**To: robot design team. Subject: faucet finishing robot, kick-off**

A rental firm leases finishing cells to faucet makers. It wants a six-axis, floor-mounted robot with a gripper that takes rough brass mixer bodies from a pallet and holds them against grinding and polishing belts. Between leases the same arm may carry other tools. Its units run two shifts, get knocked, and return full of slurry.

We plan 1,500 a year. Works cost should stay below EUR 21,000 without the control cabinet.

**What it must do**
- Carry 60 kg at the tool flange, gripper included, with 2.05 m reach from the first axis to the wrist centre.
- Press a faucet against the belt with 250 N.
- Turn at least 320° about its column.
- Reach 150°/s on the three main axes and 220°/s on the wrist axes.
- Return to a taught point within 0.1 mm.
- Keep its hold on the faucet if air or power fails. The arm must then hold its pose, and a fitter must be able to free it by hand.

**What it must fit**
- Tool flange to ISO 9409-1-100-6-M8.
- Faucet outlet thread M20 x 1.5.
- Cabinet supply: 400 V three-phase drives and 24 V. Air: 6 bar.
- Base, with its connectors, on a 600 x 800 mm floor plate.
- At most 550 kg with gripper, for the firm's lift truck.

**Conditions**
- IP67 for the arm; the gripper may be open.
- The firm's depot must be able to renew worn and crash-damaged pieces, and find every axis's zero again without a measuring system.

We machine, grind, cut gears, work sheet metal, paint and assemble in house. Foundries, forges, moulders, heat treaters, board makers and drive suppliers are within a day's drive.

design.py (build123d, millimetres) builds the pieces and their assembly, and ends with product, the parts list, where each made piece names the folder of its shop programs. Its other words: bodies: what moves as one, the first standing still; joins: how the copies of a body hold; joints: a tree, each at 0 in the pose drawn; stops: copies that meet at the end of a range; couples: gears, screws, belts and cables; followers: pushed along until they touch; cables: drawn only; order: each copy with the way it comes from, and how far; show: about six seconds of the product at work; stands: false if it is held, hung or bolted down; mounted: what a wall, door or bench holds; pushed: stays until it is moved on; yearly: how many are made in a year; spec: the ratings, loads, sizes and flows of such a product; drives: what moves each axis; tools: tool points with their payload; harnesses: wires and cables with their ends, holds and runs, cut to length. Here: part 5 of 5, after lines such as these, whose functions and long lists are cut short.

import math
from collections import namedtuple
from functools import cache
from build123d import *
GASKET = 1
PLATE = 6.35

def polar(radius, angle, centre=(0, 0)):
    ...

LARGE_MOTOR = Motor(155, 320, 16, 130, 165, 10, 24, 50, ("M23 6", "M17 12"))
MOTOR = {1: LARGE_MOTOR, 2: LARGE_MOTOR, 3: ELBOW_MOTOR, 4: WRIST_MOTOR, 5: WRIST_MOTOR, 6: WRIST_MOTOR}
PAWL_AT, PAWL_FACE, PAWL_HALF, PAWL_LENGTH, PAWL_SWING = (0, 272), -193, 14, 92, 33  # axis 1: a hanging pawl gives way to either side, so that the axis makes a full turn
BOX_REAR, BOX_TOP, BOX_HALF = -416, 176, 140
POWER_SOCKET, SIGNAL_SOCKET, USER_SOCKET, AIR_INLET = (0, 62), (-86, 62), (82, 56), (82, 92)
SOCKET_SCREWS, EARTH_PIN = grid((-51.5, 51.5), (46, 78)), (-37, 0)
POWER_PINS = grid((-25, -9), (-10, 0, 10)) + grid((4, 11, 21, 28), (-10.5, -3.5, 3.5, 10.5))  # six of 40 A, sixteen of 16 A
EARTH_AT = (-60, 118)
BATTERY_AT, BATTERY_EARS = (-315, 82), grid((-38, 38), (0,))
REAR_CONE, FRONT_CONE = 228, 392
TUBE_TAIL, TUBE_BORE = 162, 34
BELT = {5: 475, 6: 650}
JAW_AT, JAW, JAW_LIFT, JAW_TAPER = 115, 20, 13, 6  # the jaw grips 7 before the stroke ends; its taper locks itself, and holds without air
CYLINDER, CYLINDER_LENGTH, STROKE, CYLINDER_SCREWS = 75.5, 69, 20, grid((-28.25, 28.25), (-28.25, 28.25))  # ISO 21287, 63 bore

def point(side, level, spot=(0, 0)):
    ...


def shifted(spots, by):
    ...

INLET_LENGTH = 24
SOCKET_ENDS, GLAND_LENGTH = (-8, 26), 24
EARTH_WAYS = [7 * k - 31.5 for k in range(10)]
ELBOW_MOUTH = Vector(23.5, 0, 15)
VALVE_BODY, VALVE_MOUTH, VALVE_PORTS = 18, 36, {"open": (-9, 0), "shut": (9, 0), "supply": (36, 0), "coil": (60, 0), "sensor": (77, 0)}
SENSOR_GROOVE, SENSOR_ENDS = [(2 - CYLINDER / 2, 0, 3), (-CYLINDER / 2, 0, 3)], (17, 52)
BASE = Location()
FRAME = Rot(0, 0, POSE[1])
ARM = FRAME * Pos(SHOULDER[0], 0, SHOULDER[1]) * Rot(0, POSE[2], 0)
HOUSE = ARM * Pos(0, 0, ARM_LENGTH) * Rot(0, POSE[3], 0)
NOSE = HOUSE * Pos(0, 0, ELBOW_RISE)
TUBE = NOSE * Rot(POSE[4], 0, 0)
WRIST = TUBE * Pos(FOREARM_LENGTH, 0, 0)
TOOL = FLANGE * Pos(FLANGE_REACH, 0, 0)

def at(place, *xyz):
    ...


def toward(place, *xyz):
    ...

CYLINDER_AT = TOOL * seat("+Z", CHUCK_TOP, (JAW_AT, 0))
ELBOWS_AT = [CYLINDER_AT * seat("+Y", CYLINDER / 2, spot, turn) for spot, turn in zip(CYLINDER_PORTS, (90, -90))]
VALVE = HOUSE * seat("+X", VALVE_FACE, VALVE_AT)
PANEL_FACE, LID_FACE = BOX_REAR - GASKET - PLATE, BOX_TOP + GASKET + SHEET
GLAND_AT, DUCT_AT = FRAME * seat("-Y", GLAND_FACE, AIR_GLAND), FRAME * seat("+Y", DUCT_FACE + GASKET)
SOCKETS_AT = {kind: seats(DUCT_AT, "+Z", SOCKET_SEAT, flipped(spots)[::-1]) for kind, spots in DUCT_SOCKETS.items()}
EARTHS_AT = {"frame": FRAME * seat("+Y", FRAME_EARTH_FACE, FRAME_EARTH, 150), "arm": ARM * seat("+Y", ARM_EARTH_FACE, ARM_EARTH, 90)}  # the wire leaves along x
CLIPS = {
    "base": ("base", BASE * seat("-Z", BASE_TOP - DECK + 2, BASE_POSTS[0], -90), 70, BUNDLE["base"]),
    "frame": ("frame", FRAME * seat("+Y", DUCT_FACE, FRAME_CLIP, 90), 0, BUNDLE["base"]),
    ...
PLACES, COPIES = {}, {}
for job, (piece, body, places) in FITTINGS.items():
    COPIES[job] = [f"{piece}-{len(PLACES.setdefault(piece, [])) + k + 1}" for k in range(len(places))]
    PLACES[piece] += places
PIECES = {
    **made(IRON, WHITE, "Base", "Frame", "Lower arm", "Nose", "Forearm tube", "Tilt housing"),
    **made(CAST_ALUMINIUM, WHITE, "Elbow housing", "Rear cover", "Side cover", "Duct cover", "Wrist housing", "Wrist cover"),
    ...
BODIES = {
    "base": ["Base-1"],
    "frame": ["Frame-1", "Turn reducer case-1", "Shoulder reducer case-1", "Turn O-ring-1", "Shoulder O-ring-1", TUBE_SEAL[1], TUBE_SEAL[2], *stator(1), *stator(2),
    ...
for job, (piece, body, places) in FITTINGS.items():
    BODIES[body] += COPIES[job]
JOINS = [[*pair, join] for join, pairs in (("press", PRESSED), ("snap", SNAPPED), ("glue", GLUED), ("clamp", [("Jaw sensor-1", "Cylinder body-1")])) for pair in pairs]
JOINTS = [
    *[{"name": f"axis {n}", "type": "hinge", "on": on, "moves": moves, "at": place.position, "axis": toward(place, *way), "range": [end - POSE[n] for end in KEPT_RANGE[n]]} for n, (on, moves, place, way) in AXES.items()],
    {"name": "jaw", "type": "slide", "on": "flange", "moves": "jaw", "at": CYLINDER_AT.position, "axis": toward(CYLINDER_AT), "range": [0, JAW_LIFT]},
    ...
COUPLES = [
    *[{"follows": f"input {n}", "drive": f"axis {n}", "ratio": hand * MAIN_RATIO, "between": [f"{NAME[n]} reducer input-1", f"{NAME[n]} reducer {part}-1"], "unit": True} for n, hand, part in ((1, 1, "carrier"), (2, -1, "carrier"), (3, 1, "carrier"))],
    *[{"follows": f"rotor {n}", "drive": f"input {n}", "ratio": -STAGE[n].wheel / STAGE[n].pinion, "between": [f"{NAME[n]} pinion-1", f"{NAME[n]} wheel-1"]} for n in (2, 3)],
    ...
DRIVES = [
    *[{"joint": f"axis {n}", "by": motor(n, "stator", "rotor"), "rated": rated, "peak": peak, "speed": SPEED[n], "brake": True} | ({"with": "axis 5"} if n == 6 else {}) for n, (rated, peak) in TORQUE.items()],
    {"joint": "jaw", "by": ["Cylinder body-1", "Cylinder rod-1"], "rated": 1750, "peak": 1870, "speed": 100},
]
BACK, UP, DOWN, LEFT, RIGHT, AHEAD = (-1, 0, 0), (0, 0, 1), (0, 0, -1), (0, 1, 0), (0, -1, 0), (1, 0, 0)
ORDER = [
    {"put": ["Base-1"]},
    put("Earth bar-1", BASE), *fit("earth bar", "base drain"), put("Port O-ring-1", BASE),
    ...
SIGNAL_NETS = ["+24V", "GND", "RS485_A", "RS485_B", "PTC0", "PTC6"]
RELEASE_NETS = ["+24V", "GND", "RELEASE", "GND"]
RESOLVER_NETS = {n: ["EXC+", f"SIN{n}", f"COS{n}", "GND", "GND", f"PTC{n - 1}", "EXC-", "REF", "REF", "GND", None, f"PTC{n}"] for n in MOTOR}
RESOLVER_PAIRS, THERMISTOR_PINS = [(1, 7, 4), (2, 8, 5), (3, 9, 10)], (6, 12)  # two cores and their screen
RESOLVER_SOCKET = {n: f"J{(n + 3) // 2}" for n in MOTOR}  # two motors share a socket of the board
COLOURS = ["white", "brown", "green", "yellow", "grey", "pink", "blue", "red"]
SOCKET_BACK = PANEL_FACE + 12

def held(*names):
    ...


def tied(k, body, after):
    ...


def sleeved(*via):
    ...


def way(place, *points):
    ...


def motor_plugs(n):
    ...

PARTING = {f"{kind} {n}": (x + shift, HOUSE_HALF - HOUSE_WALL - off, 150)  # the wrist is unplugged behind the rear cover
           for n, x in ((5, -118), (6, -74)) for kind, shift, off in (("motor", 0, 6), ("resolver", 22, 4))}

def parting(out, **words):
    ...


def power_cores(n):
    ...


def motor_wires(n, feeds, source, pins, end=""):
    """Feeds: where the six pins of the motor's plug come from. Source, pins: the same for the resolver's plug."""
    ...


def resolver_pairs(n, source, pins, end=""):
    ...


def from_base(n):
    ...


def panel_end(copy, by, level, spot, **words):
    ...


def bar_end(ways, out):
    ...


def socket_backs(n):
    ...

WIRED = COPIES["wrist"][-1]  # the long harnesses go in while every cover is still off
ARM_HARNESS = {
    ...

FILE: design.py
    "ends": {
        "power": panel_end("Power socket-1", "ferrule", SOCKET_BACK, POWER_SOCKET, pins={str(k or "PE"): point("X", SOCKET_BACK, spot) for k, spot in enumerate(shifted([EARTH_PIN, *POWER_PINS], POWER_SOCKET))}),
        "earth": {"on": COPIES["earth"][0], "by": "ring M5", "at": point("X", PANEL_FACE + PLATE, EARTH_AT), "out": LEFT, "row": AHEAD},
        "bar": bar_end(EARTH_WAYS[:2], BACK),
        "earths": bar_end(EARTH_WAYS[2:], AHEAD),
        "release": {"board": "Brake board-1", "ref": "J1"},
        "brakes": {"board": "Brake board-1", "ref": "J2"},
        **{socket: {"board": "Measuring board-1", "ref": socket, "keyed": "by labels and by their lengths"} for socket in RESOLVER_SOCKET.values()},
        **{f"{body} earth": {"on": COPIES[f"{body} earth"][0], "by": "ring M5", "at": place.position, "out": toward(place, *AHEAD), "row": toward(place)} for body, place in EARTHS_AT.items()},
        **socket_backs(1), **socket_backs(2), **motor_plugs(3), **motor_plugs(4),
        **parting(DOWN),
    },
    "holds": held("base", "frame", "arm low", "arm high", "house"),
    "runs": [
        # With these loops the connector plate can be drawn 100 off the base
        sleeved("power", 380, [-365, 8, 60], [-335, 70, 55], [-290, 88, 60], [-258, 45, 85], [-215, 3, 100], "base"),
        ["bar", 260, [-385, -100, 40], [-350, -112, 75], [-345, -45, 85], [-385, -10, 105], "earth"], ["power", 240, [-365, -25, 55], [-325, -45, 60], [-350, -75, 60], [-385, -75, 40], "bar"],
        sleeved("power", 300, [-350, 10, 70], [-275, -15, 55], [-262, -85, 75], "release"),
        *[sleeved(end, length, "base") for end, length in (("earths", 235), ("brakes", 185), ("J2", 270), ("J3", 255), ("J4", 260))],
        # Axis 1 twists the whole height of the axis, and winds a loop whose greased sleeve lies on the smooth bottom plate
        sleeved("base", 1120, *way(BASE, (-95, -25, 96), (-60, -100, 82), (20, -135, 66), (105, -90, 50), (135, 5, 36), (100, 85, 26), (35, 95, 22), (3, 45, 24), (0, 0, 70), (0, 0, 200), (-4, -2, 345), (-10, 30, 396), (10, 62, 400)), "frame"),
        sleeved("frame", 135, *way(FRAME, (100, 70, 394), (140, 72, 392), (135, 85, 412)), "motor 1"), sleeved("frame", 115, *way(FRAME, (95, 66, 388), (118, 68, 376), (100, 80, 368)), "resolver 1"),
        sleeved("frame", 160, *way(FRAME, (120, 64, 400), (170, 68, 398)), "motor 2"), sleeved("frame", 190, *way(FRAME, (130, 62, 400), (190, 66, 420)), "resolver 2"),
        ["frame", 142, at(FRAME, 130, 52, 400), "frame earth"], ["arm low", 100, "arm earth"],
        sleeved("frame", 850, *way(FRAME, (125, 70, 408), (168, 76, 455), (175, 50, 494), (175, -20, 495)), *way(ARM, (0, -140, 0), (0, -210, 15), (0, -240, 100), (0, -230, 250)), "arm low"),
        sleeved("arm low", 151, "arm high"),
        sleeved("arm high", 690, *way(ARM, (0, -226, 700), (0, -232, 815), (0, -210, 885), (0, -150, 902)), *way(HOUSE, (4, -35, 0), (-15, 30, 0)), "house"),
        *[sleeved("house", 340, *way(HOUSE, (-108, 58, 55), (-75, 72, 92), (-20, 85, 70), (30, y, 18)), f"{kind} 3") for kind, y in (("motor", 82), ("resolver", 99))],
        *[sleeved("house", length, *way(HOUSE, (-118, 50, 55), (-105, 35, 120), (x - 30, 45, 140)), f"{kind} 4") for kind, length, x in (("motor", 295, -17), ("resolver", 275, -37))],
        *[sleeved("house", length, *way(HOUSE, (-105, 65, 50), (x, y - 8, 100)), f"{name} parting") for (name, (x, y, z)), length in zip(PARTING.items(), (170, 175, 180, 200))],
    ],
    "wires": [
        *[["PE", end, f"bar.{k}", "4 mm2 PTFE flex 600 V green-yellow"] for k, end in enumerate(("power.PE", "earth.1"), 1)],
        *[["PE", f"earths.{k}", f"{body} earth.1", f"{mm2} mm2 PTFE flex 600 V green-yellow"] for k, (body, mm2) in enumerate(zip(EARTHS_AT, (4, 2.5)), len(MOTOR) + 1)],
        *[[net, f"power.{18 + k}", f"release.{k}", f"AWG20 {colour}", amps] for k, (net, colour, amps) in enumerate(zip(RELEASE_NETS, ("red", "black", "orange", "black"), (2, 2, 4, 2)), 1)],
        *[wire for n in MOTOR for wire in motor_wires(n, [f"power.{3 * n - 2}", f"power.{3 * n - 1}", f"earths.{n}", f"brakes.{n}", f"brakes.{n + 6}", f"power.{3 * n}"], *from_base(n))],
    ],
    "cables": [pair for n in MOTOR for pair in resolver_pairs(n, *from_base(n))],
}
WRIST_HARNESS = {  # it is plugged and tied on the bench, and drawn through the forearm as the wrist goes on
    "name": "Wrist", "after": COPIES["forearm bracket"][0],
    "ends": {**parting((0, 0, 1), mates="Arm.{} parting", after=WIRED), **{name: end for n in BELT for name, end in motor_plugs(n).items()}},
    "holds": tied(1, "forearm", COPIES["wrist dowel"][0]) | tied(2, "house", WIRED),
    "runs": [
        *[sleeved(f"{name} parting", length, *way(HOUSE, (x - 12, y - 25, 210), (-160, 25, 195)), "house tie") for (name, (x, y, z)), length in zip(PARTING.items(), (200, 215, 230, 255))],
        sleeved("house tie", 720, *way(NOSE, (TUBE_TAIL, 0, 0), (FRONT_CONE, 0, 0)), "forearm tie"),
        *[sleeved("forearm tie", 222, *way(WRIST, (-350, y, 8), (-315, y, 35), (-275, y, 50), (-230, y, 49)), f"{kind} 5") for kind, y in (("motor", -9), ("resolver", 9))],
        *[sleeved("forearm tie", 132, *way(WRIST, (-350, y, -10), (-315, y, -38)), f"{kind} 6") for kind, y in (("motor", 7), ("resolver", -11))],
    ],
    "wires": [wire for n in BELT for wire in motor_wires(n, [f"motor {n} parting.{k}" for k in range(1, 7)], f"resolver {n} parting", range(1, 13))],
    "cables": [pair for n in BELT for pair in resolver_pairs(n, f"resolver {n} parting", range(1, 13))],
}


def motor_leads(n, leaving, holds, runs, **at_motor):
    """Two jacketed cables, on which the plugs seal and grip. A plug with an exit is angled."""
    plugs = {f"{kind} socket": {"on": COPIES[f"{kind} sockets"][n - 1], "by": plug, "at": at(places[n - 1], 0, 0, SOCKET_ENDS[1]), "out": toward(DUCT_AT), "row": UP, "exit": toward(FRAME, *leaving), "keyed": "by its coding key"}
             for (kind, places), plug in zip(SOCKETS_AT.items(), LARGE_MOTOR.plugs)}
    power = [[net, str(k), str(k), f"{colour} {mm2} mm2", amps] for k, (net, mm2, colour, amps) in enumerate(power_cores(n), 1)]
    pins = [*zip([k for pair in RESOLVER_PAIRS for k in pair[:2]] + list(THERMISTOR_PINS), COLOURS), *[(pair[2], "screen") for pair in RESOLVER_PAIRS]]
    return {
        "name": f"Motor {n} leads", "after": COPIES["duct cover"][-1], "ends": plugs | {name: end | at_motor for name, end in motor_plugs(n).items()}, "holds": holds, "runs": runs,
        "cables": [{"kind": "6x4 screened PUR servo robot cable, 1000 V", "d": 12.5, "from": "motor socket", "to": f"motor {n}", "cores": power},
                   {"kind": "8x0.14 screened PUR resolver robot cable, twisted pairs", "d": 7, "from": "resolver socket", "to": f"resolver {n}",
                    "cores": [[RESOLVER_NETS[n][k - 1], str(k), str(k), colour, 0.02] for k, colour in pins]}],
    }


MOTOR_LEADS = [
    motor_leads(1, BACK, held("cover lead", "motor lead"), [["motor socket", 138, "cover lead"], ["resolver socket", 115, "cover lead"], ["cover lead", 275, *way(FRAME, (-110, 120, 392), (-121, 35, 402)), "motor lead"],
                                                          ["motor lead", 73, "motor 1"], ["motor lead", 90, "resolver 1"]]),
    motor_leads(2, AHEAD, {}, [["motor socket", 260, at(FRAME, 255, 220, 475), "motor 2"], ["resolver socket", 190, at(FRAME, 240, 220, 480), "resolver 2"]], exit=toward(FRAME, *AHEAD)),
]
LINK_HARNESS = {
    "name": "Serial link", "after": "@connectors",
    "ends": {"socket": panel_end("Signal socket-1", "solder", SOCKET_BACK, SIGNAL_SOCKET, pitch=2.5), "board": {"board": "Measuring board-1", "ref": "J1"}},
    "runs": [{"via": ["socket", 270, [-340, -100, 60], [-290, -105, 80], [-315, -60, 100], "board"], "cover": "twisted"}],
    "wires": [[net, f"socket.{k}", f"board.{k}", f"AWG24 {colour}", 0.1] for k, (net, colour) in enumerate(zip(SIGNAL_NETS, COLOURS), 1)],
}
BATTERY_HARNESS = {
    "name": "Battery lead", "after": "Measuring board-1",
    "ends": {"battery": {"on": "Battery-1", "by": "lead", "at": point("Z", BOX_TOP + GASKET - 20, BATTERY_AT), "out": DOWN, "row": AHEAD, "pitch": 2}, "board": {"board": "Measuring board-1", "ref": "J5"}},
    "runs": [["battery", 90, "board"]],
    "wires": [["BATTERY", "battery.1", "board.1", "AWG26 red", 0.01], ["GND", "battery.2", "board.2", "AWG26 black", 0.01]],
}


def valve_end(port, by="fitting"):
    return {"on": "Valve-1", "by": by, "at": at(VALVE, *VALVE_PORTS[port], VALVE_MOUTH), "out": toward(VALVE), "row": toward(VALVE, *AHEAD), "pitch": 2.5}


DRESS_HARNESS = {
    "name": "Gripper supply", "after": WIRED,
    "ends": {"air": panel_end("Air inlet-1", "fitting", PANEL_FACE + INLET_LENGTH, AIR_INLET), "user": panel_end("User socket-1", "solder", PANEL_FACE + 10, USER_SOCKET, pitch=2.5),
             "valve": valve_end("supply"), "coil": valve_end("coil", "screw")},
    "holds": held(*[name for name in CLIPS if name.startswith("air")]) | {"gland": {"by": "Air gland-1", "at": at(GLAND_AT, 0, 0, GLAND_LENGTH - 7), "along": toward(GLAND_AT)}},
    "runs": [
        ["air", 390, [-355, 90, 85], [-320, 105, 35], [-270, 100, 25], [-245, 75, 80], "air base"], ["user", 405, [-360, 95, 40], [-320, 118, 70], [-290, 115, 115], [-255, 100, 70], [-215, 70, 95], "air base"],
        ["air base", 720, *way(BASE, (-60, 95, 95), (30, 115, 85), (80, 65, 95), (15, 24, 180), (-22, 8, 290), (-22, -15, 345), (-34, -70, 371)), "gland"],
        ["gland", 725, *way(ARM, (-170, -240, -168), (-80, -315, -170), (35, -322, -110), (80, -312, 0), (55, -305, 110)), "air arm 1"],
        ["air arm 1", 820, *way(ARM, (25, -298, 330), (58, -294, 440), (55, -292, 515), (15, -292, 548), (-26, -294, 510), (-26, -298, 440), (15, -308, 402), (58, -310, 440), (45, -308, 530), (0, -295, 610)), "air arm 2"],
        ["air arm 2", 115, "air arm 3"],
        ["air arm 3", 680, *way(ARM, (75, -315, 830)), *way(HOUSE, (130, -270, -25), (215, -165, 10)), "air nose 1"],
        ["air nose 1", 375, *way(NOSE, (360, -92, 35), (355, -40, 95), (325, 35, 100), (308, 92, 55)), "air nose 2"],
        *[["air nose 2", 335, *way(HOUSE, (335, 100, 80), (305, y + 10, -25)), end] for end, y in (("valve", 40), ("coil", 70))],
    ],
    "cables": [{"kind": "PU hose 8x5.5, black", "d": 8, "from": "air", "to": "valve"},
               {"kind": "4x0.25 robot cable", "from": "user", "to": "coil",
                "cores": [[net, str(k), str(k), colour, 0.13] for k, (net, colour) in enumerate((("USER24V", "brown"), ("OPEN", "white"), ("0V", "blue"), ("JAW", "black")), 1)]}],
}

COIL, COIL_PITCH, COIL_POINTS = 58, 22, 4
COIL_LINES = {  # the middle of each coiled hose, along the forearm
    "open": [(275, -9, -232), (345, 5, -190), (400, -15, -122), (428, -82, -74), (485, -104, -18), (574, -118, -20), (641, -137, -68), (755, -142, -102), (888, -132, -122), (1002, -115, -118), (1100, -55, -90), (1160, 20, -25)],
    "shut": [(275, 40, -262), (360, 45, -255), (440, 0, -195), (500, -45, -125), (575, -70, -105), (683, -65, -120), (819, -30, -134), (941, 40, -140), (1040, 100, -100), (1088, 118, 0), (1062, 118, 115), (1030, 105, 206)],
}


def coil(line):
    middle = Edge.make_spline(way(TUBE, *line))
    count, side, points = COIL_POINTS * round(middle.length / COIL_PITCH), Vector(LEFT), []
    for k in range(count + 1):
        ahead, (u, v) = middle % (k / count), polar(COIL / 2, 360 * k / COIL_POINTS)
        side = (side - ahead * side.dot(ahead)).normalized()
        points.append((middle @ (k / count) + side * u + ahead.cross(side) * v, (ahead.cross(side) * u - side * v + ahead * COIL_PITCH / math.tau).normalized()))
    return points


def coiled_hose(port, elbow, tail):
    """A heat-set coil of 8 x 5 PU hose, sold ready made, from a port of the valve to the cylinder."""
    start, turns = valve_end(port), coil(COIL_LINES[port])
    carrier = lambda k: ("house", "forearm", "forearm", "forearm", "forearm", "tilt")[6 * k // len(turns)]
    end = [["flange", at(ELBOWS_AT[elbow], *(ELBOW_MOUTH + (out, 0, 0))), toward(ELBOWS_AT[elbow], *BACK)] for out in (tail, 0)]
    return {"d": 8, "finish": "#e2321c plastic", "through": [["house", start["at"], start["out"]], *[[carrier(k), *turn] for k, turn in enumerate(turns)], *end]}


def sensor_cord():
    """The jaw sensor's spiral cord runs inside a coiled hose; it is drawn smooth"""
    start, line = valve_end("sensor"), way(TUBE, *COIL_LINES["shut"])
    bodies = ["house"] * 2 + ["forearm"] * (len(line) - 5) + ["tilt"] * 3
    middle = [[body, spot, (line[min(k + 1, len(line) - 1)] - line[max(k - 1, 0)]).normalized()] for k, (body, spot) in enumerate(zip(bodies, line))]
    end = ["flange", at(CYLINDER_AT, -CYLINDER / 2 - 1.5, 0, SENSOR_ENDS[1]), toward(CYLINDER_AT, -0.3, 0, 1) * -1]
    return {"d": 3, "finish": "black rubber", "through": [["house", start["at"], start["out"]], *middle, end]}


HARNESSES = [ARM_HARNESS, WRIST_HARNESS, *MOTOR_LEADS, LINK_HARNESS, BATTERY_HARNESS, DRESS_HARNESS]
HOSES = [coiled_hose("open", 0, 100), coiled_hose("shut", 1, 15)]



def move(seconds, *angles, jaw=0):
    return {"move": {f"axis {n}": angle for n, angle in enumerate(angles, 1)} | {"jaw": jaw}, "seconds": seconds}


product = {
    "name": "Six-axis faucet grinding robot, 60 kg, 2.05 m",
    "yearly": 1500,
    "pieces": PIECES,
    "bodies": BODIES,
    "joins": JOINS,
    "joints": JOINTS,
    "couples": COUPLES,
    "drives": DRIVES,
    "stops": [{"joint": "jaw", "at": 0, "between": ["Jaw-1", "Mandrel-1"]}, {"joint": "jaw", "at": JAW_LIFT, "between": ["Cylinder rod-1", "Cylinder body-1"]},
              *[{"joint": "pawl", "at": end, "between": ["Stop pawl-1", "Frame-1"]} for end in (-PAWL_SWING, PAWL_SWING)]],
    "followers": [{"joint": "pawl", "between": ["Stop pawl-1", "Base-1"], "pushed": True}],
    "tools": [{"on": "Tool flange-1", "at": TOOL.position, "payload_kg": 60}],
    "harnesses": HARNESSES,
    "cables": [*HOSES, sensor_cord()],
    "order": ORDER,
    "show": [move(1, 8, 8, -14, 30, 20, 60), move(1, -6, 12, -4, -30, -20, -60), move(1.2, 0, -6, -20, 0, 30, 90), move(1.8, -85, 22, -18, 0, 84, 0),
             move(0.4, -85, 22, -18, 0, 84, 0, jaw=JAW_LIFT), move(0.4, -85, 22, -18, 0, 84, 0), move(1.4, 0, 0, 0, 0, 0, 0)],
    "stands": False,
    "mounted": ["Base-1"],
    "spec": {
        "grams": 435000 + 8000,  # the arm, and an estimate for gripper, mandrel, valve and hoses
        "ip": 67,  # the oil rooms, and the cable way from the board room to the wrist; the gripper is open
        "mates": [["Tool flange-1", "PCD 100"]],
        "loads": [{"on": "Tool flange-1", "newtons": 590, "way": DOWN, "at": TOOL.position}, {"in": "Cylinder body-1", "bar": 6}],
    },
}
